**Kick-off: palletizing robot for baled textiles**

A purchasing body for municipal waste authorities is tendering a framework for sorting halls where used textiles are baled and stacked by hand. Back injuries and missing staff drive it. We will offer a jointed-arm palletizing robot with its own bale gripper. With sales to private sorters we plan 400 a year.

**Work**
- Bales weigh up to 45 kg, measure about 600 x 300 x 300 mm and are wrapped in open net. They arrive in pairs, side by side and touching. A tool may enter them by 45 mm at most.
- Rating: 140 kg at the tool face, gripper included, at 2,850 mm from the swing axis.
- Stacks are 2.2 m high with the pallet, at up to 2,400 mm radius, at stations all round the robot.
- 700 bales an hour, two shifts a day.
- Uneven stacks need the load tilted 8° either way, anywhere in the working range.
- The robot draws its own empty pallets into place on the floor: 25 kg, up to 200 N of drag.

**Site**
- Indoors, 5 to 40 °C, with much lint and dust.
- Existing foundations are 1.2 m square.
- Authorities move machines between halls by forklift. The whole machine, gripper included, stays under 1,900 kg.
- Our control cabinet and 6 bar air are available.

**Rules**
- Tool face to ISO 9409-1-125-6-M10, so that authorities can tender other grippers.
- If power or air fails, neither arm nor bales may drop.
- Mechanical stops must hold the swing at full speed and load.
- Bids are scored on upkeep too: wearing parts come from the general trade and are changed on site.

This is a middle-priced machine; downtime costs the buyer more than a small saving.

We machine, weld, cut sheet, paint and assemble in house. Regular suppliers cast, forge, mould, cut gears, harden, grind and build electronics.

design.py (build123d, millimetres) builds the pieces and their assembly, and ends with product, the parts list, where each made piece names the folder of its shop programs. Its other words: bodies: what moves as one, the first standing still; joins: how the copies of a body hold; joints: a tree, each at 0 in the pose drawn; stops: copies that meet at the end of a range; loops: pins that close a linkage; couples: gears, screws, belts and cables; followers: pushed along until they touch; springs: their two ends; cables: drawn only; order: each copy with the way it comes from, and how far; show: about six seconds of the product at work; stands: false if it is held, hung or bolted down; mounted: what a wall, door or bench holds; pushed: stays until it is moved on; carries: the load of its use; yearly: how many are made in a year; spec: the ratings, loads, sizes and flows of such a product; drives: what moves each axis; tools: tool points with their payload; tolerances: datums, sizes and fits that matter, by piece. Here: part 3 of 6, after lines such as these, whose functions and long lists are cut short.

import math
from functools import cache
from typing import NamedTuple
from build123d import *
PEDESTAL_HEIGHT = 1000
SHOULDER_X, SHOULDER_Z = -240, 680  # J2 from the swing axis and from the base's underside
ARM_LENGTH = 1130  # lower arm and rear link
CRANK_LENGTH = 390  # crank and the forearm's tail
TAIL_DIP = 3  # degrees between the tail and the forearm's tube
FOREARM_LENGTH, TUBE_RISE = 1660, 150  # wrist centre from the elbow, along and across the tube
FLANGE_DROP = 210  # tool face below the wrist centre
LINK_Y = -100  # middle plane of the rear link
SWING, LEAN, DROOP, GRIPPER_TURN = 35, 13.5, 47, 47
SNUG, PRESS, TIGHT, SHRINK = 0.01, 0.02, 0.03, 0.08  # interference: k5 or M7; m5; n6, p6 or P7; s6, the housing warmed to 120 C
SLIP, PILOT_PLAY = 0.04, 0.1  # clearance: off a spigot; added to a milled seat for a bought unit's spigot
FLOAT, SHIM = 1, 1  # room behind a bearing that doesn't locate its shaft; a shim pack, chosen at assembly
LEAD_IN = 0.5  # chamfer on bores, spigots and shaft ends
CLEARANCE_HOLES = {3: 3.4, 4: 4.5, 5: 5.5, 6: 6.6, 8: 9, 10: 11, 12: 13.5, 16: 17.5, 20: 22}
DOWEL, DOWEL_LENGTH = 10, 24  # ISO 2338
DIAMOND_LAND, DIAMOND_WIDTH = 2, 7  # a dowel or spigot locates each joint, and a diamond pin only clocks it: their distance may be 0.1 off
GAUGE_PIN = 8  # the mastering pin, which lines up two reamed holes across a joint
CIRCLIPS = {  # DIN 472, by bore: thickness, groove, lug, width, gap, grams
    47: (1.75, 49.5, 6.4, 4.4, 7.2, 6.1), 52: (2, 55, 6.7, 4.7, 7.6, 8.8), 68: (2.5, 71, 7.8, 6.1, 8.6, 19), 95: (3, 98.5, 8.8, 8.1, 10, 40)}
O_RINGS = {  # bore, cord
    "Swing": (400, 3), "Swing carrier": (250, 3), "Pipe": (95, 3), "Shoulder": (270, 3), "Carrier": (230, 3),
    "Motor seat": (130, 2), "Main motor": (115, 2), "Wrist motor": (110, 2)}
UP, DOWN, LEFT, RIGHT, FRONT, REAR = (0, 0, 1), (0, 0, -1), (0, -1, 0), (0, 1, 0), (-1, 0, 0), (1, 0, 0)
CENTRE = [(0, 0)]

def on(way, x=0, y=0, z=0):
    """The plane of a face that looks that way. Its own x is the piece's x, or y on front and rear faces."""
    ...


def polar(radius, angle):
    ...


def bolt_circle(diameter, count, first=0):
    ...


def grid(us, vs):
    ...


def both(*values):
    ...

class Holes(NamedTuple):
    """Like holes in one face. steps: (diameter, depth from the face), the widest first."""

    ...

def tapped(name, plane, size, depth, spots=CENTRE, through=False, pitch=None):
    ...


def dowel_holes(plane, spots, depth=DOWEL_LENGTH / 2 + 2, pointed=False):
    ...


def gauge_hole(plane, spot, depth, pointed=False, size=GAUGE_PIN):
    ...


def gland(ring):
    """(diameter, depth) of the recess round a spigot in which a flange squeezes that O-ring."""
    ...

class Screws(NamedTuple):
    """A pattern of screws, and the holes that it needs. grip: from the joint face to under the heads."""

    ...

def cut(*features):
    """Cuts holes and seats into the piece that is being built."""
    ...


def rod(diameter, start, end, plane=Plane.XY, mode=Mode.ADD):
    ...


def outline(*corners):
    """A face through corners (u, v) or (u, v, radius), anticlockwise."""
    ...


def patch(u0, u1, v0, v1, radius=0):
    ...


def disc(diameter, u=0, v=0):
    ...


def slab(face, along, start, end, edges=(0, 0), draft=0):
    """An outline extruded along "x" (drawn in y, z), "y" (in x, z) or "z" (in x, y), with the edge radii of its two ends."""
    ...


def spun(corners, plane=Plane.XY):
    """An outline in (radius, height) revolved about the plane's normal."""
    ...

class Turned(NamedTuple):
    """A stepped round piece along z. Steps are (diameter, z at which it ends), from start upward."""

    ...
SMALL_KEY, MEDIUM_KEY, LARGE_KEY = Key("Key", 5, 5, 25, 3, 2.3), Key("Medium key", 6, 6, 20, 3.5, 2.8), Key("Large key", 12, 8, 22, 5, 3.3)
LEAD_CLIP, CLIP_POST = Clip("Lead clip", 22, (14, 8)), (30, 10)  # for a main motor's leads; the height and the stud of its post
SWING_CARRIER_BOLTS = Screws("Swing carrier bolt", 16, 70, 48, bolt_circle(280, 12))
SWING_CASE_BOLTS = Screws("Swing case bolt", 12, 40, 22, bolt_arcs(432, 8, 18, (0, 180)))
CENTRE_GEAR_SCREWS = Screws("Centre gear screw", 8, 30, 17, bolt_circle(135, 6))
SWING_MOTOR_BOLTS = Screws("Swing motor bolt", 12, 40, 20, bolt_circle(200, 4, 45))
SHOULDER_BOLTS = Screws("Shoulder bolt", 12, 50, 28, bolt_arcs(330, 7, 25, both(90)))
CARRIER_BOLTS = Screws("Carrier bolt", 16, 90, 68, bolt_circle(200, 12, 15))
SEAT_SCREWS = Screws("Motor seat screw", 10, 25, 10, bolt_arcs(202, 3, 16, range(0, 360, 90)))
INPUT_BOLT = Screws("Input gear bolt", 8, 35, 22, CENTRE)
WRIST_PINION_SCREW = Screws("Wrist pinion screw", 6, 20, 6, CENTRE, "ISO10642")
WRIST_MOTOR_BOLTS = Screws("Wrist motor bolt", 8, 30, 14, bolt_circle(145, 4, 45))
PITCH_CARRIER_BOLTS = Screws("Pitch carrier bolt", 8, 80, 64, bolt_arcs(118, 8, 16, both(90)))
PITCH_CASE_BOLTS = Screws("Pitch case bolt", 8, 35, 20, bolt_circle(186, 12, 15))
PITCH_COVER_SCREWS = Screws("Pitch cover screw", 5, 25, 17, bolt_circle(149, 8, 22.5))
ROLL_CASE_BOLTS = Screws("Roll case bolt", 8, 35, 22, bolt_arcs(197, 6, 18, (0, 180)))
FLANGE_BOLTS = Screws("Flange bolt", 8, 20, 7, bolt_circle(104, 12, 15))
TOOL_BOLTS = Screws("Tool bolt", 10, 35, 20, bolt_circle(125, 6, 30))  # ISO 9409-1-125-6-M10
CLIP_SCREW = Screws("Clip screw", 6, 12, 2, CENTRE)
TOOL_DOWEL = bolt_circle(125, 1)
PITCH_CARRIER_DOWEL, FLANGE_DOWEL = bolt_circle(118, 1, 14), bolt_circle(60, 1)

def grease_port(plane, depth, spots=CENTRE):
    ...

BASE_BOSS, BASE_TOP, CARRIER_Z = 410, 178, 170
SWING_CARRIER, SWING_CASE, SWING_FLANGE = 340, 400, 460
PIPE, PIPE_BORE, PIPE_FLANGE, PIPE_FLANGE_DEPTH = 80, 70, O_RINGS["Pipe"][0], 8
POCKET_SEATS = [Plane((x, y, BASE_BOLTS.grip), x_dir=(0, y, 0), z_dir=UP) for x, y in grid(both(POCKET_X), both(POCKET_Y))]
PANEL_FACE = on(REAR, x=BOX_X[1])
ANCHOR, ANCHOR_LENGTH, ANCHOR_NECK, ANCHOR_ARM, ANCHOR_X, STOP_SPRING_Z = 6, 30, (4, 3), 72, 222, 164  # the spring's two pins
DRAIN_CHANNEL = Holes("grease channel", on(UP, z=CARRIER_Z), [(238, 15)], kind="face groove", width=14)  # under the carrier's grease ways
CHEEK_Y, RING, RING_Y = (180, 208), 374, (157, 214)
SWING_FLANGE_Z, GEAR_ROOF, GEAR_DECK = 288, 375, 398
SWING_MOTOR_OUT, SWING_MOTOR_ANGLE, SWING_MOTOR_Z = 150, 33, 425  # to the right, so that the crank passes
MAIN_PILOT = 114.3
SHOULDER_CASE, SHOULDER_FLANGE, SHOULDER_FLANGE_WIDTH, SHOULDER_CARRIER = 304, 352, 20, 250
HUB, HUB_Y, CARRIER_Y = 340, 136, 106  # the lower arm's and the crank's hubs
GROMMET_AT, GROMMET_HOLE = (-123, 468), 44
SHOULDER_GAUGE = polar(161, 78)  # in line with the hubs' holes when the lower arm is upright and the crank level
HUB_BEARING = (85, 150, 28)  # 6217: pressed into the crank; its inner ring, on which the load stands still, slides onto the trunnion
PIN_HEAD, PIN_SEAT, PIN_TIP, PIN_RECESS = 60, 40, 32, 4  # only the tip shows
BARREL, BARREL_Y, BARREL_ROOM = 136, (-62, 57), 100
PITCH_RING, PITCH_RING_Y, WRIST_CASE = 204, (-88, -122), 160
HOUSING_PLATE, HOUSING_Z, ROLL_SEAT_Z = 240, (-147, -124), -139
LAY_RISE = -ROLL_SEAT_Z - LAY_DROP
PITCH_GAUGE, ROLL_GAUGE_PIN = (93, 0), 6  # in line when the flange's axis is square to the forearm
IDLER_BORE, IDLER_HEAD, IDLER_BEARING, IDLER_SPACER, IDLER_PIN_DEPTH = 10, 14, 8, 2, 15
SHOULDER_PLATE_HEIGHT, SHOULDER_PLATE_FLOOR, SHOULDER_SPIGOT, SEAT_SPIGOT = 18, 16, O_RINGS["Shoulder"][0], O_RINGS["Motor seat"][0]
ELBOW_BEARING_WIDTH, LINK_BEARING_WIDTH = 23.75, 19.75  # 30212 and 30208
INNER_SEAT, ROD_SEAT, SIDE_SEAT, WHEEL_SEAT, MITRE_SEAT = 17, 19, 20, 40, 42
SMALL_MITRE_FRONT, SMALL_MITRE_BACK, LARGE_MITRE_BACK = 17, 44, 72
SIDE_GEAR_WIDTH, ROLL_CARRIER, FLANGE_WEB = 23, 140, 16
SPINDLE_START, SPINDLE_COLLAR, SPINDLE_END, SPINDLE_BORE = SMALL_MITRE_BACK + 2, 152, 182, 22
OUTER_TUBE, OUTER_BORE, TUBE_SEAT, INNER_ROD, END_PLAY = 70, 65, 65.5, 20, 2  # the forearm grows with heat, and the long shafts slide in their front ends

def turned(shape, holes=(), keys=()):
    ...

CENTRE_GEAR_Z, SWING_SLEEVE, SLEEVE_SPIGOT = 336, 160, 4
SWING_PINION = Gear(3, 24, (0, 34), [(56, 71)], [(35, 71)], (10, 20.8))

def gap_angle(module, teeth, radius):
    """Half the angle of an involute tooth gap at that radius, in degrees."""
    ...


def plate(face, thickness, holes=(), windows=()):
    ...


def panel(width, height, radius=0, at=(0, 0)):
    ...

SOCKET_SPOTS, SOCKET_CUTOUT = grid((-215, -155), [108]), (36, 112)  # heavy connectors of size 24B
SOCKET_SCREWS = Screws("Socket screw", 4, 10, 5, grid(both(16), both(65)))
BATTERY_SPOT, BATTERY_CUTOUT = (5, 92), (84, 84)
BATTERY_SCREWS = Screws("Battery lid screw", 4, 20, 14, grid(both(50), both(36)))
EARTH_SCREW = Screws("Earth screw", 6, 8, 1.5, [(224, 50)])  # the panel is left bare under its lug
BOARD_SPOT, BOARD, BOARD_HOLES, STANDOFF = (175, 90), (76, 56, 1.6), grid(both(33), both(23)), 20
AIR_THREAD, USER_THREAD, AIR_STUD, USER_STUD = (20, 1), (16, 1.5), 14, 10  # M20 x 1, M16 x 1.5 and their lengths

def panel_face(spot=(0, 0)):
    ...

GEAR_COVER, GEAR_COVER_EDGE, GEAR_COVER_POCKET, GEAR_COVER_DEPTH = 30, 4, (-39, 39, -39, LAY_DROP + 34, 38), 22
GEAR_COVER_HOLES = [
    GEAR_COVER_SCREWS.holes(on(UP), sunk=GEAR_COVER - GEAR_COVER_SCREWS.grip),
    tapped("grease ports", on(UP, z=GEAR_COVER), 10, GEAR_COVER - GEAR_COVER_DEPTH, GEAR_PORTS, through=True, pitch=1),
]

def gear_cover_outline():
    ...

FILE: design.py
def make_gear_cover():
    with BuildPart() as cover:
        extrude(gear_cover_outline(), GEAR_COVER)
        fillet(cover.faces().sort_by(Axis.Z)[-1].edges(), GEAR_COVER_EDGE)
        extrude(patch(*GEAR_COVER_POCKET), GEAR_COVER_DEPTH, mode=Mode.SUBTRACT)
        cut(*GEAR_COVER_HOLES)
    return cover.part


# ---------------------------------------------------------------- Gripper: z = 0 at the tool face, the hooks toward -y

GRIPPER_HALF, SIDE_PLATE, CROSS_PLATE, HEADS_AT = 195, 12, 15, both(150)
GRIPPER_PLATE = (200, 2 * HEADS_AT[1] + CROSS_PLATE + 5, TOOL_BOLTS.grip)
FRAME_TOP, FRAME_FOOT, FRAME_Y, FRAME_SIDE = -55, -262, (-372, 360), GRIPPER_HALF + SIDE_PLATE
GUIDE, GUIDE_TOP, GUIDE_BEVEL = (150, 30, 560), -298, 20
TINE, TINE_LENGTH, TINE_POINT, TINE_SEAT, TINE_PITCH, TINE_COUNT, TINE_SLOPE = 6, 96, 12, 15, 35, 16, 50

TINE_SPOTS = [(TINE_PITCH * (k - (TINE_COUNT - 1) / 2), 0) for k in range(TINE_COUNT)]
TINE_PROFILE = [(TINE / 2 - LEAD_IN, 0), (TINE / 2, LEAD_IN), (TINE / 2, TINE_LENGTH - TINE_POINT), (0.3, TINE_LENGTH)]
CYLINDER_OUT, CYLINDER_STROKE, CYLINDER_BOSS, ROD_SHOULDER, ROD_NUT = 38, 50, 35, 30, 6  # ISO 15552, bore 40
CYLINDER_X, CYLINDER_BEAM = FRAME_SIDE + CYLINDER_OUT, (2 * GRIPPER_HALF, 60, 20)
TINE_BAR, TINE_SLOT = (550, 30, 20), (10, 6.5)
TINE_BAR_BACK = 7 + CYLINDER_STROKE + TINE_BAR[2]  # from the guide plate, drawn back
# The guide plate alone leads a row. Its bar floats 2 mm all round on a shouldered nut on each piston rod, between the nut's head and a washer
FLOAT_NUT, FLOAT_HOLE, FLOAT_END_PLAY, ROD_WASHER = 16, 20, 0.5, (13, 24, 2.5)
FLOAT_NUT_NECK, FLOAT_NUT_KEY = TINE_BAR[2] + FLOAT_END_PLAY, 8
FLOATING_NUT = Turned([(FLOAT_NUT, FLOAT_NUT_NECK), (ROD_WASHER[1], FLOAT_NUT_NECK + 5)])
FLOATING_NUT_HOLES = [
    Holes("rod thread", on(DOWN), [(12, 17.5), (10.8, 19.5)], kind="tapped", pitch=1.25, pointed=True),
    Holes("key hole", on(UP, z=FLOATING_NUT.outside[-1][1]), [(FLOAT_NUT_KEY, 6)], kind="drilled"),
]
CYLINDER_BACK = TINE_BAR_BACK + ROD_WASHER[2] + ROD_NUT + ROD_SHOULDER
BEAM, BEAM_LENGTH = 40, 540
BEAM_AT = (-345, FRAME_FOOT - BEAM / 2)
HOOK_SHAFT, HOOK_SHAFT_OUT, HOOK_SHAFT_HALF, HOOK_XS, HOOK_WIDTH, HOOK_HUB, HOOK_BUSH = 20, 55, 330, both(125), 40, 18, 24
HOOK_SHANK, HOOK_HEEL, HOOK_THROAT, HOOK_TOE = 8, 52, 104, 114  # from the shaft: back to the shank, and down
HOOK_LEVER, HOOK_POST, HOOK_POST_Z, HOOK_PIVOT = 35, 30, (-131, 21), (-60, 10)
LEVER_X = -FRAME_SIDE - HOOK_POST
PIVOT, PIVOT_EYE, PIVOT_SPACER = 8, 16, 9  # ISO 6432, bore 20
FRAME_SCREWS = Screws("Frame screw", 8, 30, SIDE_PLATE, grid((-85, -108, -160, -182), [0]))
TOP_SCREWS = Screws("Cross plate screw", 8, 40, GRIPPER_PLATE[2], grid(both(30, 80), [0]))
GUIDE_SCREWS = Screws("Guide screw", 6, 45, GUIDE[1], grid([0], both(30)), "ISO10642")
MOUNT_SCREWS = Screws("Cylinder mount screw", 6, 25, SIDE_PLATE, grid(both(9), [0]))
CYLINDER_SCREWS = Screws("Cylinder screw", 6, 25, 12, grid(both(19), both(19)))
MIDDLE_SCREWS = Screws("Middle cylinder screw", 6, 30, CYLINDER_BEAM[2], CYLINDER_SCREWS.spots)
CYLINDER_BEAM_SCREWS = Screws("Cylinder beam screw", 6, 30, SIDE_PLATE, grid(both(10), [0]), "ISO10642")
BEAM_SCREWS = Screws("Beam screw", 6, 55, BEAM, grid([0], both(11)))
HOOK_BRACKET_SCREWS = Screws("Hook bracket screw", 8, 30, 12, grid([0], both(10)))
HOOK_SCREW = Screws("Hook screw", 6, 25, HOOK_HUB - HOOK_SHAFT / 2, CENTRE)
HOOK_POST_SCREWS = Screws("Hook post screw", 8, 30, SIDE_PLATE, grid([HOOK_PIVOT[0]], (-72, -116)))
VALVE_SCREWS, VALVE_SEAT = Screws("Valve screw", 5, 70, 58, grid(both(68), [0])), on(UP, 70, -64, CROSS_PLATE)
HOSE_CLIP_SEAT = on(UP, 20, -132, GRIPPER_PLATE[2])
BEVEL_RUN = GUIDE_BEVEL * math.tan(math.radians(TINE_SLOPE))


def row_place(head, side, back=0):
    """In the side plate's outline: so far back along a row's tines from the middle of the guide plate's bevel. They point to -y."""
    return Pos(head + side * (GUIDE[0] - BEVEL_RUN) / 2, GUIDE_TOP - GUIDE_BEVEL / 2) * Rot(0, 0, side * (TINE_SLOPE - 90)) * Pos(0, back)


def row_plane(head, side):
    """The tines run out along its normal, and stand side by side along its x."""
    return Plane(row_place(head, side) * Plane((0, 0, 0), x_dir=(0, 0, side), z_dir=LEFT).location)


def bar_ends(half):
    return [on(DOWN, z=-half), on(UP, z=half)]


def between_the_sides(thickness):
    return [on(way, way[0] * GRIPPER_HALF, z=thickness / 2) for way in (FRONT, REAR)]


def under_edge(u, v, w=SIDE_PLATE / 2):
    return Plane((u, v, w), x_dir=UP, z_dir=LEFT)


TOP_SEATS, CROSS_PLATE_EDGE = [on(UP, y=head) for head in HEADS_AT], on(RIGHT, y=-GRIPPER_PLATE[2], z=CROSS_PLATE / 2)
GUIDE_SEATS, BEAM_SEATS = ([under_edge(0, v, x) for x in both(GRIPPER_HALF + SIDE_PLATE / 2)] for v in (GUIDE_TOP, BEAM / 2))
MOUNT_EDGE = on(FRONT, x=-CYLINDER_OUT, z=CYLINDER_SCREWS.grip / 2)
HOOK_SEATS = [on(RIGHT, y=HOOK_SHAFT / 2, z=z) for z in (*HOOK_XS, LEVER_X + CROSS_PLATE / 2)]
GRIPPER_PLATE_HOLES = [
    TOOL_BOLTS.holes(on(DOWN, z=GRIPPER_PLATE[2])),
    dowel_holes(on(UP, z=GRIPPER_PLATE[2]), TOOL_DOWEL, pointed=True),
    *[TOP_SCREWS.holes(seat) for seat in TOP_SEATS],
    CLIP_SCREW.threads(HOSE_CLIP_SEAT, through=GRIPPER_PLATE[2]),
]
CROSS_PLATE_HOLES = [
    TOP_SCREWS.threads(CROSS_PLATE_EDGE), VALVE_SCREWS.threads(VALVE_SEAT, through=CROSS_PLATE), *[FRAME_SCREWS.threads(end) for end in between_the_sides(CROSS_PLATE)]]
SIDE_PLATE_HOLES = [
    *[FRAME_SCREWS.holes(Plane((head, 0, 0), x_dir=RIGHT)) for head in HEADS_AT],
    *[MOUNT_SCREWS.holes(Plane(row_place(head, 1, CYLINDER_BACK - CYLINDER_SCREWS.grip / 2))) for head in HEADS_AT],
    *[Holes("cylinder beam holes", Plane(row_place(head, -1, CYLINDER_BACK - CYLINDER_BEAM[2] / 2) * face.location), [(CLEARANCE_HOLES[6], SIDE_PLATE / 2)],
            CYLINDER_BEAM_SCREWS.spots, "countersunk") for head in HEADS_AT for face in (on(DOWN), on(UP, z=SIDE_PLATE))],  # either face may be the outer one
    *[GUIDE_SCREWS.threads(under_edge(head, GUIDE_TOP)) for head in HEADS_AT],
    BEAM_SCREWS.threads(under_edge(BEAM_AT[0], FRAME_FOOT)),
    HOOK_POST_SCREWS.holes(on(UP)),
]
GUIDE_PLATE_HOLES = [GUIDE_SCREWS.holes(seat) for seat in GUIDE_SEATS]
TINE_BAR_HOLES = [
    Holes("tine holes", on(UP, z=TINE_BAR[2]), [(TINE - TIGHT, TINE_SEAT)], TINE_SPOTS, "reamed", pointed=True),
    Holes("holes for the floating nuts", on(DOWN), [(FLOAT_HOLE, TINE_BAR[2])], grid([0, *both(CYLINDER_X)], [0]), "drilled"),
]
CYLINDER_MOUNT_HOLES = [CYLINDER_SCREWS.holes(on(UP)), MOUNT_SCREWS.threads(MOUNT_EDGE)]
CYLINDER_BEAM_HOLES = [MIDDLE_SCREWS.holes(on(UP)), *[CYLINDER_BEAM_SCREWS.threads(end) for end in between_the_sides(CYLINDER_BEAM[2])]]
HOOK_BEAM_HOLES = [*[BEAM_SCREWS.holes(seat) for seat in BEAM_SEATS], *[HOOK_BRACKET_SCREWS.threads(end) for end in bar_ends(BEAM_LENGTH / 2)]]
HOOK_BRACKET_HOLES = [
    HOOK_BRACKET_SCREWS.holes(on(UP)),
    Holes("bush seat", on(UP, -HOOK_SHAFT_OUT, z=HOOK_BRACKET_SCREWS.grip), [(HOOK_BUSH, HOOK_BRACKET_SCREWS.grip)], kind="reamed"),
]
HOOK_SHAFT_HOLES = [HOOK_SCREW.threads(seat, through=HOOK_SHAFT) for seat in HOOK_SEATS]
HOOK_POST_HOLES = [HOOK_POST_SCREWS.threads(on(UP, z=HOOK_POST)), tapped("pivot thread", on(DOWN, *HOOK_PIVOT), 6, 13)]


def hub_holes(width):
    return [Holes("shaft hole", on(UP, z=width), [(HOOK_SHAFT + 0.03, width)], kind="reamed"), HOOK_SCREW._replace(grip=HOOK_HUB).holes(on(RIGHT, z=width / 2))]


HOOK_HOLES = hub_holes(HOOK_WIDTH)
HOOK_LEVER_HOLES = [*hub_holes(CROSS_PLATE), tapped("pivot thread", on(DOWN, -HOOK_LEVER), 6, CROSS_PLATE, through=True)]


def symmetric(*half):
    """An outline from its +u half, bottom to top."""
    return outline(*half, *[(-u, *rest) for u, *rest in half[::-1]])


def make_gripper_plate():
    return plate(panel(*GRIPPER_PLATE[:2], 6), GRIPPER_PLATE[2], GRIPPER_PLATE_HOLES)


def make_cross_plate():
    face = symmetric((GRIPPER_HALF, -200), (GRIPPER_HALF, FRAME_TOP), (GRIPPER_PLATE[0] / 2, -GRIPPER_PLATE[2]))
    return plate(face, CROSS_PLATE, CROSS_PLATE_HOLES, [panel(84, 76, 18, (x, -138)) for x in (-112, 0, 112)])


def make_side_plate():
    lobes = [[(head - 105, -230, 6), (head - 48, GUIDE_TOP), (head + 48, GUIDE_TOP), (head + 105, -230, 6)] for head in HEADS_AT]
    foot = [(FRAME_Y[0], FRAME_FOOT, 5), (-289, FRAME_FOOT, 6), *lobes[0], (0, -271, 10), *lobes[1], (289, FRAME_FOOT, 6), (FRAME_Y[1], FRAME_FOOT, 5)]
    windows = [Pos(head, 0) * symmetric((32, -273, 8), (82, -212, 8)) for head in HEADS_AT]
    windows += [Pos(head, 0) * outline(*[(side * u, v, 10) for u, v in ((28, -167), (105, -167), (160, -97), (28, -97))][::side]) for head, side in zip(HEADS_AT, both(1))]
    return plate(outline(*foot, *[(y, FRAME_TOP, 12) for y in FRAME_Y[::-1]]), SIDE_PLATE, SIDE_PLATE_HOLES, windows)


def bar(section, half, holes):
    with BuildPart() as piece:
        extrude(section, half, both=True)
        cut(*holes)
    return piece.part


GUIDE_SIDE = [(GUIDE[0] / 2, GUIDE_TOP - GUIDE[1]), (GUIDE[0] / 2, GUIDE_TOP - GUIDE_BEVEL), (GUIDE[0] / 2 - BEVEL_RUN, GUIDE_TOP)]


def make_guide_plate():
    with BuildPart() as guide:
        extrude(symmetric(*GUIDE_SIDE), GUIDE[2] / 2, both=True)
        for side in both(1):
            with BuildSketch(row_plane(0, side)):
                with Locations(*TINE_SPOTS):
                    SlotOverall(*TINE_SLOT)
            extrude(amount=GUIDE[1], mode=Mode.SUBTRACT)
        cut(*GUIDE_PLATE_HOLES)
    return guide.part


def make_floating_nut():
    with BuildPart() as nut:
        add(FLOATING_NUT.solid())
        cut(FLOATING_NUT_HOLES[0])
        with BuildSketch():
            RegularPolygon(FLOAT_NUT_KEY / 2, 6, major_radius=False)
        extrude(amount=FLOATING_NUT.outside[-1][1], mode=Mode.SUBTRACT)
    return nut.part


def make_tine_bar():
    return plate(panel(*TINE_BAR[:2]), TINE_BAR[2], TINE_BAR_HOLES)


def make_tine():
    return spun([(0, 0), *TINE_PROFILE, (0, TINE_LENGTH)])


def make_cylinder_mount():
    return plate(patch(-CYLINDER_OUT, 28, -28, 28, 3), CYLINDER_SCREWS.grip, CYLINDER_MOUNT_HOLES, [disc(CYLINDER_BOSS + 0.5)])


def make_cylinder_beam():
    return plate(panel(*CYLINDER_BEAM[:2]), CYLINDER_BEAM[2], CYLINDER_BEAM_HOLES, [disc(CYLINDER_BOSS + 0.5)])


def make_hook_beam():
    return bar(panel(BEAM, BEAM), BEAM_LENGTH / 2, HOOK_BEAM_HOLES)


def make_hook_bracket():
    return plate(outline((-HOOK_SHAFT_OUT - 22, -22, 20), (20, -22, 5), (20, 22, 5), (-HOOK_SHAFT_OUT - 22, 22, 20)), HOOK_BRACKET_SCREWS.grip, HOOK_BRACKET_HOLES)


def make_hook_shaft():
    return bar(disc(HOOK_SHAFT), HOOK_SHAFT_HALF, HOOK_SHAFT_HOLES)


def hook_outline():
    """The toe points the way the hook folds, so a pallet's drag turns it the other way: its heel then bears under the beam, and the cylinder holds nothing."""
    hub, heel, under = HOOK_HUB, HOOK_SHAFT_OUT - BEAM / 2 + 10, -BEAM / 2
    toe = [(HOOK_SHANK, -HOOK_THROAT, 9), (-hub, -HOOK_THROAT - 3, 2), (-hub, -HOOK_TOE, 2), (hub, -HOOK_TOE, 6)]
    return outline((hub, hub, 4), (-hub, hub, 4), (-hub, -hub, 4), (HOOK_SHANK, -hub, 9), *toe, (hub, -HOOK_HEEL, 12), (heel, under - 10, 3), (heel, under, 1), (hub, under, 9))


def make_pallet_hook():
    return plate(hook_outline(), HOOK_WIDTH, HOOK_HOLES)


def make_hook_lever():
    half = [(-HOOK_LEVER - 11, -10, 9), (-12, -HOOK_HUB, 12), (HOOK_HUB, -HOOK_HUB, 8)]
    return plate(outline(*half, *[(u, -v, r) for u, v, r in half[::-1]]), CROSS_PLATE, HOOK_LEVER_HOLES)


def make_hook_post():
    return plate(Pos(HOOK_PIVOT[0], 0) * patch(*both(HOOK_POST / 2), *HOOK_POST_Z), HOOK_POST, HOOK_POST_HOLES)


# The hooks' cylinder, from its pivot, run out; its rod end is set so that the heels seat before the piston does.
LEVER_PIN = (BEAM_AT[0] - HOOK_SHAFT_OUT - HOOK_LEVER, BEAM_AT[1])
HOOK_REACH, HOOK_CYLINDER_FRONT, HOOK_PISTON_TIP, HOOK_ROD_THREAD, ROD_END = math.dist(HOOK_PIVOT, LEVER_PIN), 121, 215, 16, 42
HOOK_ROD, HOOK_ROD_START = 14, HOOK_PISTON_TIP - HOOK_ROD_THREAD
HOOK_ROD_LENGTH = round(HOOK_REACH - ROD_END + HOOK_ROD_THREAD - HOOK_ROD_START, -1)
HOOK_ROD_HOLES = [tapped("end thread", end, 8, HOOK_ROD_THREAD + 6) for end in bar_ends(HOOK_ROD_LENGTH / 2)]


def make_hook_rod():
    return bar(disc(HOOK_ROD), HOOK_ROD_LENGTH / 2, HOOK_ROD_HOLES)


# ---------------------------------------------------------------- Bought: fasteners, bearings and seals

HEADS = {4: (7, 3), 5: (8.5, 4), 6: (10, 5), 8: (13, 6), 10: (16, 8), 12: (18, 10), 16: (24, 14), 20: (30, 17)}  # diameter, key
BALL_BEARINGS = {  # bore, outside, width, grams
    "6000": (10, 26, 8, 19), "6005": (25, 47, 12, 80), "6205": (25, 52, 15, 128), "6906": (30, 47, 9, 50),
    "6008": (40, 68, 15, 190), "6012": (60, 95, 18, 420), "6813": (65, 85, 10, 130), "6820": (100, 125, 13, 310), "6217": (*HUB_BEARING, 1800),
}
STORE_BEARINGS = ("6000", "6205")  # from the shop's store; the others are ordered
TAPER_BEARINGS = {"30208": (40, 80, LINK_BEARING_WIDTH, 420), "30212": (60, 110, ELBOW_BEARING_WIDTH, 900)}
NEEDLE_BEARING, STEADY_BEARING = (INNER_ROD, 26, 16), (INNER_ROD, 66.5, 25.4)  # HK2016; an insert bearing in a rubber ring, which the tube squeezes
LOCKING_COLLAR, COLLAR_SCREW = 32, Screws("Locking collar screw", 6, 6, 0, CENTRE, "ISO4026")
COLLAR_THREAD = COLLAR_SCREW.threads(on(REAR, LOCKING_COLLAR / 2, z=STEADY_BEARING[2] + 7), through=8)
LARGE_SEAL, LINK_SEAL, SHAFT_SEAL, NECK_SEAL = (80, 100, 10), (60, 80, 8), (48, 62, 8), (OUTER_TUBE, 100, 10)  # DIN 3760 A
SPINDLE_SEAL, ROD_SEAL = (INNER_ROD, 35, 7), (INNER_ROD, 26, 4)
RUNNING_GAP = 0.2  # between the parts of a bought unit, on the diameter


@cache
def make_screw(standard, size, length):
    (head, key), height = HEADS[size], size
    crown = [(size / 2, 0), (head / 2, 0), (head / 2, 0.9 * size), (head / 2 - 0.1 * size, size)]
    if standard == "ISO7380":
        crown, height, key = [(3, 0), (5.25, 0), (5.25, 0.6), (4.2, 2.1), (2.6, 3.3)], 3.3, 4
    if standard == "ISO10642":
        crown, height, key = [(3, -3.72), (6.72, 0)], 0, 4
    if standard == "ISO4026":
        crown, height, key = [(size / 2, 0)], 0, size / 2
    with BuildPart() as screw:
        add(spun([(0, -length), (size / 2 - 0.6, -length), (size / 2, 0.6 - length), *crown, (0, height)]))
        with BuildSketch(Plane.XY.offset(height)):
            RegularPolygon(key / 2, 6, major_radius=False)
        extrude(amount=-0.6 * key, mode=Mode.SUBTRACT)
    return screw.part


def make_dowel(length=DOWEL_LENGTH, diameter=DOWEL):
    return turned(Turned([(diameter, length)], edge=diameter / 10))


def make_diamond_pin():
    """Its shank lies under z = 0. Its head is relieved along x, and bears on two lands."""
    half, r = DOWEL_LENGTH / 2, DOWEL / 2
    relief = outline((DIAMOND_LAND / 2, -r), (DOWEL, -r), (DOWEL, r), (DIAMOND_LAND / 2, r), (DIAMOND_WIDTH / 2, 0))
    with BuildPart() as pin:
        add(Turned([(DOWEL + PRESS, 0), (DOWEL - SLIP, half)], start=-half, edge=DOWEL / 10).solid())
        for angle in (0, 180):
            extrude(relief.rotate(Axis.Z, angle), half, UP, mode=Mode.SUBTRACT)
    return pin.part


def make_spring_anchor():
    """The middle of its neck lies on z = 0."""
    neck, width = ANCHOR_NECK
    return turned(Turned([(ANCHOR, -width / 2), (neck, width / 2), (ANCHOR, 4)], start=4 - ANCHOR_LENGTH, edge=0.3))


def make_key(key):
    return plate(panel(key.length, key.width, key.width / 2), key.height)


def sleeve(bore, outside, length):
    return turned(Turned([(outside, length)], [(bore, length)], edge=0.3))


def make_shoulder_screw(shoulder, length, thread, thread_length, head, height):
    """ISO 7379. Its shoulder stands on z = 0."""
    with BuildPart() as screw:
        add(Turned([(thread, 0), (shoulder - SLIP, length + 0.2), (head, length + height)], start=-thread_length).solid())
        with BuildSketch(Plane.XY.offset(length + height)):
            RegularPolygon(shoulder / 4, 6, major_radius=False)
        extrude(amount=-0.6 * height, mode=Mode.SUBTRACT)
    return screw.part


def make_end_washer():
    return turned(Turned([(36, WRIST_PINION_SCREW.grip)], start=1), [WRIST_PINION_SCREW.holes(on(UP))])


def make_needle_bearing(part):
    bore, outside, width = NEEDLE_BEARING
    return sleeve(outside - 1.6, outside, width) if part == "cup" else sleeve(bore + SLIP, outside - 1.6, width)


def make_steady_bearing(part):
    bore, outside, width = STEADY_BEARING
    if part == "inner":
        return turned(Turned([(30, width + 0.1), (LOCKING_COLLAR, width + 13)], [(bore, width + 13)]), [COLLAR_THREAD])
    return sleeve(30 + RUNNING_GAP, 47, width) if part == "outer" else sleeve(47, outside, width)


@cache
def make_ball_bearing(number, ring):
    bore, outside, width, _ = BALL_BEARINGS[number]
    land, balls = (bore + share * (outside - bore) for share in (0.32, 0.7))
    gap = RUNNING_GAP * (ring == "outer")
    track = [(land + gap, width / 4 - gap / 4), (balls + gap, 3 * width / 4 + gap / 4), (land + gap, width)]  # the balls are a rib on the inner ring
    if number in STORE_BEARINGS:
        track = track[-1:]
    return turned(Turned([(outside, width)], track, edge=0.3) if gap else Turned(track, [(bore, width)], edge=0.3))


@cache
def make_taper_bearing(number, ring):
    """The outer ring's back lies on z = 0, the inner ring's back at the full width."""
    bore, outside, width, _ = TAPER_BEARINGS[number]
    r, wall, cup = bore / 2, (outside - bore) / 2, 0.8 * width
    race = [(r + 0.62 * wall, 0), (r + 0.82 * wall, cup)]
    with BuildPart() as part:
        if ring == "outer":
            add(spun([race[0], (r + wall, 0, 1.5), (r + wall, cup), race[1]]))
        else:  # with its rollers and cage
            add(spun([(r, cup / 8), (r + 0.645 * wall - 0.05, cup / 8), (race[1][0] - 0.05, cup), (r + 0.45 * wall, cup + 1), (r + 0.45 * wall, width), (r, width, 1.5)]))
    return part.part


@cache
def make_lip_seal(shaft, outside, width):
    """The closed side lies on z = 0."""
    r, rim = shaft / 2, (outside + TIGHT) / 2
    wall = min(2.5, (rim - r) / 3)
    lip = [(r + 1.2 * wall, wall), (r + wall, 0.95 * width), (r + 0.6 * wall, 0.95 * width), (r - SLIP, 0.72 * width)]
    with BuildPart() as seal:
        add(spun([(r + 0.6 * wall, 0), (rim, 0, 0.6), (rim, width, 0.6), (rim - wall, width), (rim - wall, wall), *lip]))
    return seal.part


def make_o_ring(name):
    bore, cord = O_RINGS[name]
    with BuildPart() as ring:
        Torus((bore + cord) / 2, cord / 2)
    return ring.part


FLAT_RINGS = {
    "Elbow shim": (90, 110, SHIM), "Link shim": (48, PIN_HEAD, SHIM), "Mitre shim": (INNER_SEAT, 24, SHIM), "Mitre washer": (MITRE_SEAT, 70, 3),
    "Wheel spacer": (WHEEL_SEAT, 50, 3), "Pivot spacer": (PIVOT, 16, PIVOT_SPACER), "Sealing ring": (10, 14, 1), "Idler spacer": (IDLER_BORE, IDLER_HEAD, IDLER_SPACER),
}


def make_flat_ring(name):
    bore, outside, thickness = FLAT_RINGS[name]
    return plate(disc(outside - 0.2), thickness, windows=[disc(bore + 0.1)])


def make_circlip(bore):
    thickness, groove, lug, width, gap, _ = CIRCLIPS[bore]
    r = groove / 2
    with BuildPart() as clip:
        with BuildSketch():
            Circle(r)
            add(disc(groove - 1.6 * width, 0, -0.2 * width) - patch(*both(gap / 2 + 6), -r, lug - r), mode=Mode.SUBTRACT)
            add(patch(*both(gap / 2), -r, 0), mode=Mode.SUBTRACT)
            with Locations(*grid(both(gap / 2 + 3), [lug - r - 2.5])):
                Circle(1.25, mode=Mode.SUBTRACT)
        extrude(amount=thickness)
    return clip.part


def make_clip(size):
    """The screw stands on the origin; the bundle runs along y."""
    with BuildPart() as clip:
        add(slab(patch(-size.reach - size.height, size.height - size.reach, 0, 2 * size.height, size.height - 0.5), "y", *both(7.5)))
        extrude(patch(-size.reach, 7.5, *both(7.5)), CLIP_SCREW.grip)
        add(slab(disc(size.bore, -size.reach, size.height), "y", *both(7.5)), mode=Mode.SUBTRACT)
        cut(CLIP_SCREW.holes(on(UP)))
    return clip.part


EARTH_LUG_END = (0, -24, 3)


def make_earth_lug():
    with BuildPart() as lug:
        extrude(patch(-6, 6, -14, 6, 5), EARTH_SCREW.grip)
        rod(5.5, 11, -EARTH_LUG_END[1], on(LEFT, z=EARTH_LUG_END[2]))
        rod(6.4, 0, EARTH_SCREW.grip, mode=Mode.SUBTRACT)
    return lug.part


def screwed_fitting(thread, length, flats, height, nose=None, bore=0):
    """A hexagon on z = 0 with its thread below and a round nose (diameter, top) above."""
    with BuildPart() as fitting:
        with BuildSketch():
            RegularPolygon(flats / 2, 6, major_radius=False)
        extrude(amount=height)
        rod(thread, -length, 0)
        if nose:
            rod(nose[0], height, nose[1])
        if bore:
            rod(bore, -length, nose[1], mode=Mode.SUBTRACT)
    return fitting.part


def make_grease_nipple():
    return screwed_fitting(10, 6, 11, 4, (6.5, 11), 2)


def make_air_fitting():
    return screwed_fitting(AIR_THREAD[0], AIR_STUD, 24, 6, (18, 22), 8)


def make_user_socket():
    return screwed_fitting(USER_THREAD[0], USER_STUD, 22, 5, (20, 40))


def make_blanking_plug():
    return screwed_fitting(USER_THREAD[0], 6, 19, 5, (18, 14))


def make_standoff():
    with BuildPart() as standoff:
        add(screwed_fitting(3, 6, 5.5, STANDOFF))
        rod(3, STANDOFF - 8, STANDOFF, mode=Mode.SUBTRACT)
    return standoff.part


CLIP_POST_THREAD = CLIP_SCREW.threads(on(UP, z=CLIP_POST[0]))


def make_clip_post():
    with BuildPart() as post:
        add(screwed_fitting(CLIP_SCREW.size, CLIP_POST[1], 13, CLIP_POST[0]))
        cut(CLIP_POST_THREAD)
    return post.part


def make_board_screw():
    return turned(Turned([(3, 0), (5.5, 3)], start=-6, edge=0.3))


def make_grease_plug():
    with BuildPart() as plug:
        add(Turned([(10, 0), (14, 3)], start=-8).solid())
        with BuildSketch(Plane.XY.offset(3)):
            RegularPolygon(2.5, 6, major_radius=False)
        extrude(amount=-5, mode=Mode.SUBTRACT)
    return plug.part


def make_nut(size, flats, height):
    with BuildPart() as nut:
        with BuildSketch():
            RegularPolygon(flats / 2, 6, major_radius=False)
            Circle(size / 2, mode=Mode.SUBTRACT)
        extrude(amount=height)
    return nut.part


def make_eye_bolt():
    with BuildPart() as bolt:
        add(Turned([(16, 0), (35, 10)], start=-27, edge=1).solid())
        with Locations(on(LEFT, z=30.5)):
            Torus(24.5, 5.9)
    return bolt.part


def make_buffer(size):
    return turned(Turned([(size.stud, 0), (size.diameter, size.height)], start=-size.stud_length, edge=1.5))


def make_pipe_bush():
    """A rounded mouth for the cable pipe"""
    bore, seat, rim = PIPE_BORE / 2 - 2.5, PIPE_BORE / 2 + SLIP, PIPE / 2
    return spun([(bore, -14), (seat - 1, -14), (seat, -11), (seat, 0), (rim, 0), (rim, 5, 1.5), (bore, 5, 5)])


def make_grommet():
    return turned(Turned([(GROMMET_HOLE + 1, 0), (GROMMET_HOLE + 6, 3)], [(34, 3)], CHEEK_Y[0] - CHEEK_Y[1]))


# ---------------------------------------------------------------- Bought: servo motors. The flange lies on z = 0, the shaft points down, the plugs to +x


class Motor(NamedTuple):
    side: float
    flange: float
    length: float
    pilot: float
    bolts: Screws
    shaft: tuple  # diameter, length, length of its collar
    key: tuple  # width, length, top from the axis
    kilograms: float

    @property
    def power_plug(self):
        return self.side / 2 + 46, 0, 0.6 * self.length

    @property
    def encoder_plug(self):
        return self.side / 2 + 46, 0, self.length - 20

    @property
    def bearing_heights(self):
        return 6, self.length - MOTOR_BRAKE - MOTOR_BEARING

    def octagon(self, more=0):
        return outline(*[(*polar((self.side / 2 + more) / math.cos(math.pi / 8), 22.5 + 45 * k), 8) for k in range(8)])


MAIN_MOTOR = Motor(174, SWING_MOTOR_BOLTS.grip, 228, MAIN_PILOT, SWING_MOTOR_BOLTS, (35, 79, 20), (10, 44, 20.5), 29)
WRIST_MOTOR = Motor(130, WRIST_MOTOR_BOLTS.grip, 165, 110, WRIST_MOTOR_BOLTS, (24, 62, 22), (8, 32, 15), 10)
SHAFT_END = on(DOWN, z=-MAIN_MOTOR.shaft[1])
SHAFT_END_THREAD = INPUT_BOLT.threads(SHAFT_END)
WRIST_SHAFT_END = on(DOWN, z=-WRIST_MOTOR.shaft[1])
WRIST_SHAFT_THREAD = WRIST_PINION_SCREW.threads(WRIST_SHAFT_END)
MOTOR_CAP, ENCODER_HOOD, MOTOR_BRAKE, MOTOR_BEARING = 20, (84, 44), 42, 12


def make_motor_stator(motor):
    with BuildPart() as stator:
        extrude(panel(motor.side, motor.side, 0.1 * motor.side), motor.flange)
        extrude(motor.octagon(-0.5), motor.length)
        rod(motor.pilot - SLIP, -6, 0)
        for (reach, _, z), diameter in ((motor.power_plug, 36), (motor.encoder_plug, 28)):
            rod(diameter, 0, reach, on(REAR, z=z))
        rod(motor.shaft[0] + 7 + RUNNING_GAP, -6, motor.length, mode=Mode.SUBTRACT)
        rod(0.56 * motor.side + 1, 24, motor.length - MOTOR_BRAKE - 14, mode=Mode.SUBTRACT)  # the air gap
        rod(0.75 * motor.side, motor.length - MOTOR_BRAKE, motor.length, mode=Mode.SUBTRACT)
        for z in motor.bearing_heights:
            rod(2 * motor.shaft[0] + 10, z, z + MOTOR_BEARING, mode=Mode.SUBTRACT)
        cut(motor.bolts.holes(on(UP)))
    return stator.part


def make_motor_rotor(motor):
    (shaft, reach, collar), (key, key_length, key_top) = motor.shaft, motor.key
    core = (0.56 * motor.side, motor.length - MOTOR_BRAKE - 14.1)
    with BuildPart() as rotor:
        add(Turned([(shaft - SLIP / 2, -collar), (shaft + 7, 24.1), core, (shaft + 7, motor.length - 1), (12, motor.length + 24)], start=-reach).solid())
        add(slab(panel(key, key_length, key / 2, (0, key_length / 2 + 3 - reach)), "x", 0, key_top))
        cut(SHAFT_END_THREAD if motor is MAIN_MOTOR else WRIST_SHAFT_THREAD)
    return rotor.part


def make_motor_bearing(motor):
    return turned(Turned([(2 * motor.shaft[0] + 10, MOTOR_BEARING)], [(motor.shaft[0] + 7 + RUNNING_GAP, MOTOR_BEARING)]))


def make_motor_brake(motor):
    return turned(Turned([(0.75 * motor.side, motor.length)], [(motor.shaft[0] + 7 + RUNNING_GAP, motor.length)], motor.length - MOTOR_BRAKE))


def make_motor_encoder(motor):
    top = motor.length + ENCODER_HOOD[1] - 4
    return turned(Turned([(ENCODER_HOOD[0] - 12, top)], [(12 + RUNNING_GAP, motor.length + 26), (0, top)], motor.length))


def make_motor_cap(motor):
    hood, top = ENCODER_HOOD[0], motor.length + ENCODER_HOOD[1]
    with BuildPart() as cap:
        add(slab(motor.octagon(), "z", motor.length, motor.length + MOTOR_CAP, (0, 3)))
        add(slab(disc(hood), "z", motor.length, top, (0, 6)))
        add(slab(patch(0, motor.side / 2 - 4, -12, 12, 4), "z", motor.length, top - 10, (0, 3)))  # over the encoder's lead
        rod(hood - 10, motor.length, top - 4, mode=Mode.SUBTRACT)
    return cap.part


# ---------------------------------------------------------------- Bought: cycloidal reducers with their main bearings and output seals
# Grease goes in at the motor's side and out at the output's. Its way past crankshafts, discs and pins is drawn as plain holes

SWING_RATIO, SHOULDER_RATIO, ELBOW_RATIO, PITCH_RATIO, ROLL_RATIO = 50, 201, 171, 121, 41
SWING_LENGTH, SWING_FLANGE_FACE = 135, on(DOWN, z=SWING_FLANGE_Z - CARRIER_Z)
SLEEVE_FACE = on(UP, z=CENTRE_GEAR_Z + SLEEVE_SPIGOT - CARRIER_Z)
SWING_CARRIER_THREADS, SLEEVE_THREADS = SWING_CARRIER_BOLTS.threads(on(DOWN)), CENTRE_GEAR_SCREWS.threads(SLEEVE_FACE)
CARRIER_FACE, CARRIER_BACK = on(UP, z=CARRIER_Y - RING_Y[1]), -SHOULDER_PLATE_FLOOR - 3
PITCH_FLANGE_FACE = on(UP, z=BARREL_Y[0] - PITCH_RING_Y[1])
PITCH_COVER_FACE = PITCH_FLANGE_FACE.offset(PITCH_CASE_BOLTS.grip)
PITCH_COVER_THREADS = PITCH_COVER_SCREWS.threads(PITCH_COVER_FACE)
ROLL_FLANGE_FACE, ROLL_OUTPUT_FACE = on(UP, z=ROLL_SEAT_Z - HOUSING_Z[0]), on(UP, z=FLANGE_DROP - FLANGE_WEB + ROLL_SEAT_Z)
ROLL_OUTPUT_THREADS = FLANGE_BOLTS.threads(ROLL_OUTPUT_FACE)
ROLL_OUTLET = on(LEFT, y=-106, z=21)
ROLL_OUTLET_THREAD = grease_port(ROLL_OUTLET, 14)


class Races(NamedTuple):
    """Between a reducer's case and carrier: two angular-contact main bearings and the output seal."""

    shaft: float
    rim: float
    width: float
    heights: tuple
    seal: Plane  # its closed side, looking into the reducer
    seal_width: float

    @property
    def seal_size(self):
        return self.shaft, self.rim, self.seal_width


RACE_GROOVE = 5  # the inner races are ground into the carrier, on the diameter
SWING_RACES = Races(SWING_CARRIER, 380, 24, (32, 104), on(UP, z=12), 16)
SHOULDER_RACES = Races(SHOULDER_CARRIER, 282, 16, (-64, -38), on(UP, z=HUB_Y + 2 - RING_Y[1]), 10)
PITCH_RACES = Races(BARREL, 150, 10, (14, 52), on(UP, z=3), 8)
ROLL_RACES = Races(ROLL_CARRIER, 164, 10, (12, 29), on(DOWN, z=50), 8)


def make_main_bearing(races):
    return turned(Turned([(races.rim, races.width)], [(races.shaft - RACE_GROOVE + RUNNING_GAP / 2, races.width)]))


def make_output_seal(races):
    return make_lip_seal(*races.seal_size)


def reducer_case(shape, races, holes):
    with BuildPart() as case:
        add(shape.solid())
        for z in races.heights:
            rod(races.rim, z, z + races.width, mode=Mode.SUBTRACT)
        rod(races.rim, 0, races.seal_width, races.seal, Mode.SUBTRACT)
        cut(*holes)
    return case.part


def reducer_carrier(shape, races, holes):
    with BuildPart() as carrier:
        add(shape.solid())
        for z in races.heights:
            add(slab(disc(races.rim) - disc(races.shaft - RACE_GROOVE), "z", z - SLIP, z + races.width + SLIP), mode=Mode.SUBTRACT)
        cut(*holes)
    return carrier.part

def make_swing_case():
    top = SWING_FLANGE_FACE.origin.Z
    steps = [(SWING_CASE, top - SWING_CASE_BOLTS.grip), (SWING_FLANGE, top), (SWING_CASE - SLIP, SWING_LENGTH)]
    return reducer_case(Turned(steps, [(SWING_CARRIER + RUNNING_GAP, SWING_LENGTH)], SWING_RACES.seal.origin.Z), SWING_RACES, [SWING_CASE_BOLTS.holes(SWING_FLANGE_FACE)])


def make_swing_carrier():
    shape = Turned([(SWING_CARRIER - SLIP, SWING_LENGTH)], [(PIPE + 4, 70), (SWING_SLEEVE + RUNNING_GAP, SWING_LENGTH)])
    ways = Holes("grease ways", on(DOWN), [(DRAIN_CHANNEL.width, SWING_LENGTH)], bolt_circle(DRAIN_CHANNEL.steps[0][0] - DRAIN_CHANNEL.width, 3), "drilled")
    return reducer_carrier(shape, SWING_RACES, [SWING_CARRIER_THREADS, ways])


def make_swing_input():
    top = SLEEVE_FACE.origin.Z
    return turned(Turned([(SWING_SLEEVE - SLIP, top)], [(PIPE + 4, top)], 70.1), [SLEEVE_THREADS])


def make_shoulder_case():
    bore = [(SHOULDER_CARRIER + RUNNING_GAP, CARRIER_BACK), (SHOULDER_SPIGOT, -4), (SHOULDER_SPIGOT + 2 * gland("Shoulder")[1], 0)]
    bolts = SHOULDER_BOLTS._replace(grip=SHOULDER_FLANGE_WIDTH).holes(on(UP, z=-SHOULDER_FLANGE_WIDTH))
    shape = Turned([(SHOULDER_CASE - SLIP, -SHOULDER_FLANGE_WIDTH), (SHOULDER_FLANGE, 0)], bore, SHOULDER_RACES.seal.origin.Z)
    return reducer_case(shape, SHOULDER_RACES, [bolts, gauge_hole(on(UP), SHOULDER_GAUGE, SHOULDER_FLANGE_WIDTH, size=GAUGE_PIN + 2)])


def make_shoulder_carrier():
    face = CARRIER_FACE.origin.Z
    bolts = CARRIER_BOLTS.holes(CARRIER_FACE, sunk=CARRIER_BACK - face - CARRIER_BOLTS.grip)
    shape = Turned([(SHOULDER_CARRIER - SLIP, CARRIER_BACK)], [(0, face + 8), (56 + RUNNING_GAP, CARRIER_BACK)], face)
    ways = Holes("grease ways", on(UP, z=CARRIER_BACK), [(20, CARRIER_BACK - face)], bolt_circle(150, 3), "drilled")
    return reducer_carrier(shape, SHOULDER_RACES, [bolts, ways])


def make_shoulder_input():
    """It is keyed and bolted to the motor's shaft, and goes in with the motor."""
    tip, floor = CARRIER_FACE.origin.Z + 8.1, SEAT_SCREWS.grip + SHAFT_END.origin.Z
    with BuildPart() as gear:
        add(Turned([(56, CARRIER_BACK)], [(0, floor), (MAIN_MOTOR.shaft[0], CARRIER_BACK)], tip).solid())
        extrude(patch(0, SWING_PINION.keyway[1], *both(MAIN_MOTOR.key[0] / 2)), floor, mode=Mode.SUBTRACT)
        cut(INPUT_BOLT.holes(on(DOWN, z=floor), sunk=floor - tip - INPUT_BOLT.grip))
    return gear.part


def make_pitch_case():
    top = PITCH_COVER_FACE.origin.Z
    shape = Turned([(WRIST_CASE - SLIP, PITCH_FLANGE_FACE.origin.Z), (PITCH_RING, top)], [(BARREL + RUNNING_GAP, top - 5), (BARREL + 1, top)], PITCH_RACES.seal.origin.Z)
    way = gauge_hole(PITCH_COVER_FACE, PITCH_GAUGE, PITCH_CASE_BOLTS.grip, size=GAUGE_PIN + 2)
    return reducer_case(shape, PITCH_RACES, [PITCH_CASE_BOLTS.holes(PITCH_FLANGE_FACE), PITCH_COVER_THREADS, way])


def make_pitch_carrier():
    shape = Turned([(BARREL_ROOM - SLIP, 0), (BARREL, 74)], [(64, 10.5), (50 + RUNNING_GAP, 18), (58 + RUNNING_GAP, 66), (0, 74)], -5)
    ways = Holes("grease ways", on(UP, z=74), [(8, 79)], bolt_circle(80, 3), "drilled")
    dowels = dowel_holes(on(DOWN), [(u, -v) for u, v in PITCH_CARRIER_DOWEL])
    return reducer_carrier(shape, PITCH_RACES, [PITCH_CARRIER_BOLTS.holes(on(UP), sunk=10), ways, dowels])


def keyed_input(shape, key):
    seat = key.seat(shape.outside[0][0], shape.start + 1)
    with BuildPart() as shaft:
        add(shape.solid())
        add(seat.plane.offset(-seat.depth) * make_key(key))
    return shaft.part


def make_pitch_input():
    return keyed_input(Turned([(MITRE_SEAT + PRESS, LARGE_MITRE_BACK + BARREL_Y[0]), (50, 18.1), (58, 65.9)], start=SPINDLE_START + BARREL_Y[0]), LARGE_KEY)


def make_roll_case():
    pilot = ROLL_FLANGE_FACE.origin.Z
    shape = Turned([(WRIST_CASE - SLIP, pilot), (214, pilot + ROLL_CASE_BOLTS.grip), (180, 50)], [(ROLL_CARRIER + RUNNING_GAP, 50)], 0.5)
    outlet = [Holes("plug seat", ROLL_OUTLET.offset(1), [(16, 1)], kind="milled"), ROLL_OUTLET_THREAD, Holes("grease way", ROLL_OUTLET, [(3, 37)], [(0, 2.8)], "drilled")]
    return reducer_case(shape, ROLL_RACES, [ROLL_CASE_BOLTS.holes(ROLL_FLANGE_FACE), *outlet])


def make_roll_carrier():
    top = ROLL_OUTPUT_FACE.origin.Z
    shape = Turned([(ROLL_CARRIER - SLIP, top)], [(36, 10.5), (30 + RUNNING_GAP, 18), (38 + RUNNING_GAP, 46), (0, top)], 2)
    way = Holes("grease way", on(LEFT, y=-ROLL_CARRIER / 2, z=25.5), [(5, ROLL_CARRIER)], kind="drilled")
    return reducer_carrier(shape, ROLL_RACES, [ROLL_OUTPUT_THREADS, dowel_holes(ROLL_OUTPUT_FACE, FLANGE_DOWEL, 18), way])


def make_roll_input():
    return keyed_input(Turned([(INNER_SEAT + PRESS, SMALL_MITRE_BACK - LAY_RISE), (30, 18.1), (38, 45.9)], start=SMALL_MITRE_FRONT - LAY_RISE), SMALL_KEY)


# ---------------------------------------------------------------- Bought: hardened stock mitre gears, the cone's apex at the origin


class Mitre(NamedTuple):
    module: float
    teeth: int
    face: float
    bore: float
    hub: float
    back: float  # mounting distance


SMALL_MITRE, LARGE_MITRE = Mitre(2.5, 18, 10.5, INNER_SEAT, 31, SMALL_MITRE_BACK), Mitre(3, 28, 12, MITRE_SEAT, 60, LARGE_MITRE_BACK)


def make_mitre_gear(gear, key):
    m, virtual = gear.module, gear.teeth * math.sqrt(2)
    heel = m * virtual / 2
    toe = heel - gear.face

    def cone(along, height):
        """(radius, z) of a point above the pitch cone; the height is the heel's, and shrinks toward the apex."""
        return (along + height * along / heel) / math.sqrt(2), (along - height * along / heel) / math.sqrt(2)

    flank = [polar(heel + h * m, 1.03 * gap_angle(m, virtual, heel + h * m)) for h in (-1.25, -0.4, 0.3, 1.3)]
    gap = flank + [(r, -w) for r, w in flank[::-1]]
    ends = [Wire.make_polygon([(cone(s, r - heel)[0], w * s / heel, cone(s, r - heel)[1]) for r, w in gap]) for s in (toe - 1, heel + 1)]
    front, rim = cone(toe, -1.4 * m), cone(heel, -1.8 * m)
    with BuildPart() as wheel:
        add(spun([(gear.bore / 2, front[1]), front, cone(toe, m), cone(heel, m), rim, (gear.hub / 2, rim[1] + 3), (gear.hub / 2, gear.back), (gear.bore / 2, gear.back)]))
        with PolarLocations(0, gear.teeth, 180 / gear.teeth):
            add(Solid.make_loft(ends, ruled=True), mode=Mode.SUBTRACT)
        extrude(patch(0, key.way(gear.bore)[1], *both(key.width / 2)), gear.back, mode=Mode.SUBTRACT)
    return wheel.part


# ---------------------------------------------------------------- Bought: connectors, batteries and pneumatics

CELL, CELL_SPOTS, BATTERY_FLANGE = (34, 61.5), grid(both(19), both(19)), (114, 100, 4)  # IEC R20
CYLINDER_BODY, CYLINDER_END, CYLINDER_SIDE, CYLINDER_BARREL, HOOK_BARREL = 155, 33, 54, 45, 21.3
SWITCH_SIZE, SWITCH_AT, HOOK_SWITCH_AT = (7, 7, 40), -CYLINDER_BODY / 2, 66  # a magnetic switch with a point for each end of the stroke
CYLINDER_THREADS = CYLINDER_SCREWS.threads(on(UP))
CYLINDER_PORTS = [(0, -CYLINDER_SIDE / 2 - 14, z) for z in (-CYLINDER_END / 2, CYLINDER_END / 2 - CYLINDER_BODY)]
VALVE_BLOCK = (150, 50)


POWER_CODE, SIGNAL_CODE = grid([-17], (-42, 14)), grid([17], (0, 28))  # ribs in a socket and grooves in its plug: neither plug enters the other's socket, or its own reversed


def make_heavy_socket(code):
    with BuildPart() as socket:
        extrude(panel(45, 140, 4), SOCKET_SCREWS.grip)
        extrude(panel(43, 120, 5), 28)
        extrude(panel(34, 110, 2), -20)
        add(slab(panel(34, 110, 2) - [panel(6, 4, at=spot) for spot in code], "z", 16, 28), mode=Mode.SUBTRACT)
        for side, y in grid(both(1), both(40)):  # the latches' arms
            add(slab(patch(y - 7, y + 7, 9, 46, 6), "x", side * 21.5, side * 24))
        cut(SOCKET_SCREWS.holes(on(UP)))
    return socket.part


def make_heavy_plug(code):
    with BuildPart() as plug:
        add(slab(panel(34, 110, 2) - [panel(7, 5, at=spot) for spot in code], "z", 16, 28))
        add(slab(panel(43, 120, 8), "z", 28, 92, (0, 6)))
        for y in both(26):  # cable glands
            add(on(UP, y=y, z=92) * screwed_fitting(25, 8, 34, 12, (30, 24)))
    return plug.part


def make_battery_box():
    with BuildPart() as box:
        extrude(panel(*BATTERY_FLANGE[:2], 8), BATTERY_FLANGE[2])
        extrude(panel(82, 82, 6), -CELL[1])
        for spot in CELL_SPOTS:
            rod(CELL[0] + 0.6, BATTERY_FLANGE[2] - CELL[1], BATTERY_FLANGE[2], on(UP, *spot), Mode.SUBTRACT)
        cut(BATTERY_SCREWS.holes(on(UP)))
    return box.part


def make_battery_lid():
    with BuildPart() as lid:
        add(slab(panel(*BATTERY_FLANGE[:2], 8), "z", BATTERY_FLANGE[2], BATTERY_SCREWS.grip, (0, 2)))
        cut(BATTERY_SCREWS.holes(on(UP)))
    return lid.part


def make_cell():
    return turned(Turned([(CELL[0], CELL[1] - 1.5), (9, CELL[1])]))


def make_cylinder_body():
    with BuildPart() as body:
        rod(CYLINDER_BARREL, -CYLINDER_BODY, 0)
        for spot in CYLINDER_SCREWS.spots:  # tie rods
            rod(6, -CYLINDER_BODY, 0, on(UP, *spot))
        for z in (0, CYLINDER_END - CYLINDER_BODY):
            add(slab(panel(CYLINDER_SIDE, CYLINDER_SIDE, 5), "z", z - CYLINDER_END, z))
        rod(CYLINDER_BOSS, 0, 21)
        for _, y, z in CYLINDER_PORTS:  # flow controls
            rod(16, CYLINDER_SIDE / 2 - 1, -y, on(LEFT, z=z))
        rod(40, CYLINDER_END - CYLINDER_BODY, -CYLINDER_END, mode=Mode.SUBTRACT)
        rod(16 + RUNNING_GAP, -CYLINDER_END, 21, mode=Mode.SUBTRACT)
        cut(CYLINDER_THREADS)
    return body.part


def make_end_switch(barrel):
    """On a band round the barrel, which a screw draws shut."""
    with BuildPart() as switch:
        rod(barrel + 2, -5, 5)
        extrude(patch(0, barrel / 2 + 7, -2, 2), 5, both=True)
        extrude(patch(0, barrel / 2 + 7, -0.8, 0.8), 5, both=True, mode=Mode.SUBTRACT)
        rod(3, -4, 2, on(RIGHT, barrel / 2 + 4))
        rod(5.5, 2, 4, on(RIGHT, barrel / 2 + 4))
        with Locations((0, -(barrel + SWITCH_SIZE[1]) / 2 + 0.5)):
            Box(*SWITCH_SIZE)
        rod(barrel, *both(SWITCH_SIZE[2]), mode=Mode.SUBTRACT)
    return switch.part


def make_cylinder_rod():
    piston = (40 - RUNNING_GAP, -CYLINDER_END - CYLINDER_STROKE - 0.1)
    return turned(Turned([piston, (16, ROD_SHOULDER), (12, ROD_SHOULDER + 24)], start=CYLINDER_END - CYLINDER_BODY + 0.1, edge=0.3))


HOOK_PORTS = [(0, -24, z) for z in (20, HOOK_CYLINDER_FRONT - 8)]


def make_hook_actuator():
    front = HOOK_CYLINDER_FRONT
    with BuildPart() as body:
        add(Turned([(27, 28), (HOOK_BARREL, front - 16), (27, front), (22, front + 20)], [(0, 28), (20, front - 16), (8 + RUNNING_GAP, front + 20)], 12).solid())
        add(slab(outline((-11, -11, 11), (11, -11, 11), (11, 13), (-11, 13)) - disc(PIVOT), "x", *both(PIVOT_EYE / 2)))
        for _, y, z in HOOK_PORTS:  # flow controls
            rod(12, 11, -y, on(LEFT, z=z))
    return body.part


def make_hook_actuator_rod():
    piston = HOOK_CYLINDER_FRONT - 16.1
    return turned(Turned([(20 - RUNNING_GAP, piston), (8, HOOK_PISTON_TIP)], start=28.1 + CYLINDER_STROKE, edge=0.3))


def make_rod_end():
    with BuildPart() as end:
        add(slab(disc(24), "x", -5, 5, (2, 2)))
        add(slab(disc(13), "x", *both(PIVOT_EYE / 2)))
        rod(8, -ROD_END, -8)
        add(slab(disc(PIVOT), "x", *both(PIVOT_EYE / 2)), mode=Mode.SUBTRACT)
    return end.part


def make_shaft_collar():
    with BuildPart() as collar:
        add(sleeve(HOOK_SHAFT, 40, 15))
        extrude(patch(0, 20, -0.8, 0.8), 15, mode=Mode.SUBTRACT)
        rod(6, -8, 8, on(RIGHT, 15, z=7.5))  # its screw
        rod(9, 6, 14, on(RIGHT, 15, z=7.5))
    return collar.part


def make_hook_bush():
    return sleeve(HOOK_SHAFT + 0.08, HOOK_BUSH, HOOK_BRACKET_SCREWS.grip)


def make_valve_block():
    with BuildPart() as block:
        extrude(panel(*VALVE_BLOCK, 3), VALVE_SCREWS.grip)
        for x in both(19, 57):  # between the three valves and the end plates
            add(slab(panel(3, VALVE_BLOCK[1], at=(x, 0)), "z", 22, VALVE_SCREWS.grip), mode=Mode.SUBTRACT)
        cut(VALVE_SCREWS.holes(on(UP)))
    return block.part


# ---------------------------------------------------------------- Where the links stand

AT_PEDESTAL = Rot(0, 0, -SWING)
AT_TURRET = Pos(0, 0, PEDESTAL_HEIGHT)
AT_BASE = AT_TURRET * AT_PEDESTAL
AT_SHOULDER = AT_TURRET * Pos(SHOULDER_X, 0, SHOULDER_Z)
AT_ARM = AT_SHOULDER * Rot(0, -LEAN, 0)
AT_CRANK = AT_SHOULDER * Rot(0, TAIL_DIP - DROOP, 0)
AT_LINK = Pos((AT_CRANK * Pos(CRANK_LENGTH, LINK_Y, 0)).position) * Rot(0, -LEAN, 0)
AT_FOREARM = AT_ARM * Pos(0, 0, ARM_LENGTH) * Rot(0, LEAN - DROOP, 0)
AT_NECK = AT_FOREARM * Pos(-FOREARM_LENGTH, 0, TUBE_RISE)
AT_WRIST = Pos(AT_NECK.position)
AT_TOOL = AT_WRIST * Pos(0, 0, -FLANGE_DROP) * Rot(0, 0, GRIPPER_TURN)
FLIP = Rot(180, 0, 0)


def lift(z):
    return Pos(0, 0, z)


def turn(angle):
    return Rot(0, 0, angle)


def side_axis(drop, angle):
    """A shaft across the wrist, its keyway so many degrees up from +x."""
    return AT_WRIST * on(RIGHT, z=-drop).location * turn(-angle)


AT_SWING_TRAIN = AT_TURRET * turn(SWING_MOTOR_ANGLE)
AT_PANEL = AT_BASE * PANEL_FACE.location
AT_SOCKETS = [AT_PANEL * panel_face(spot).location for spot in SOCKET_SPOTS]
AT_BATTERY = AT_PANEL * panel_face(BATTERY_SPOT).location
AT_BOARD = AT_PANEL * Pos(BOARD_SPOT) * FLIP * lift(STANDOFF)
AT_POCKETS = [AT_BASE * seat.location for seat in POCKET_SEATS]
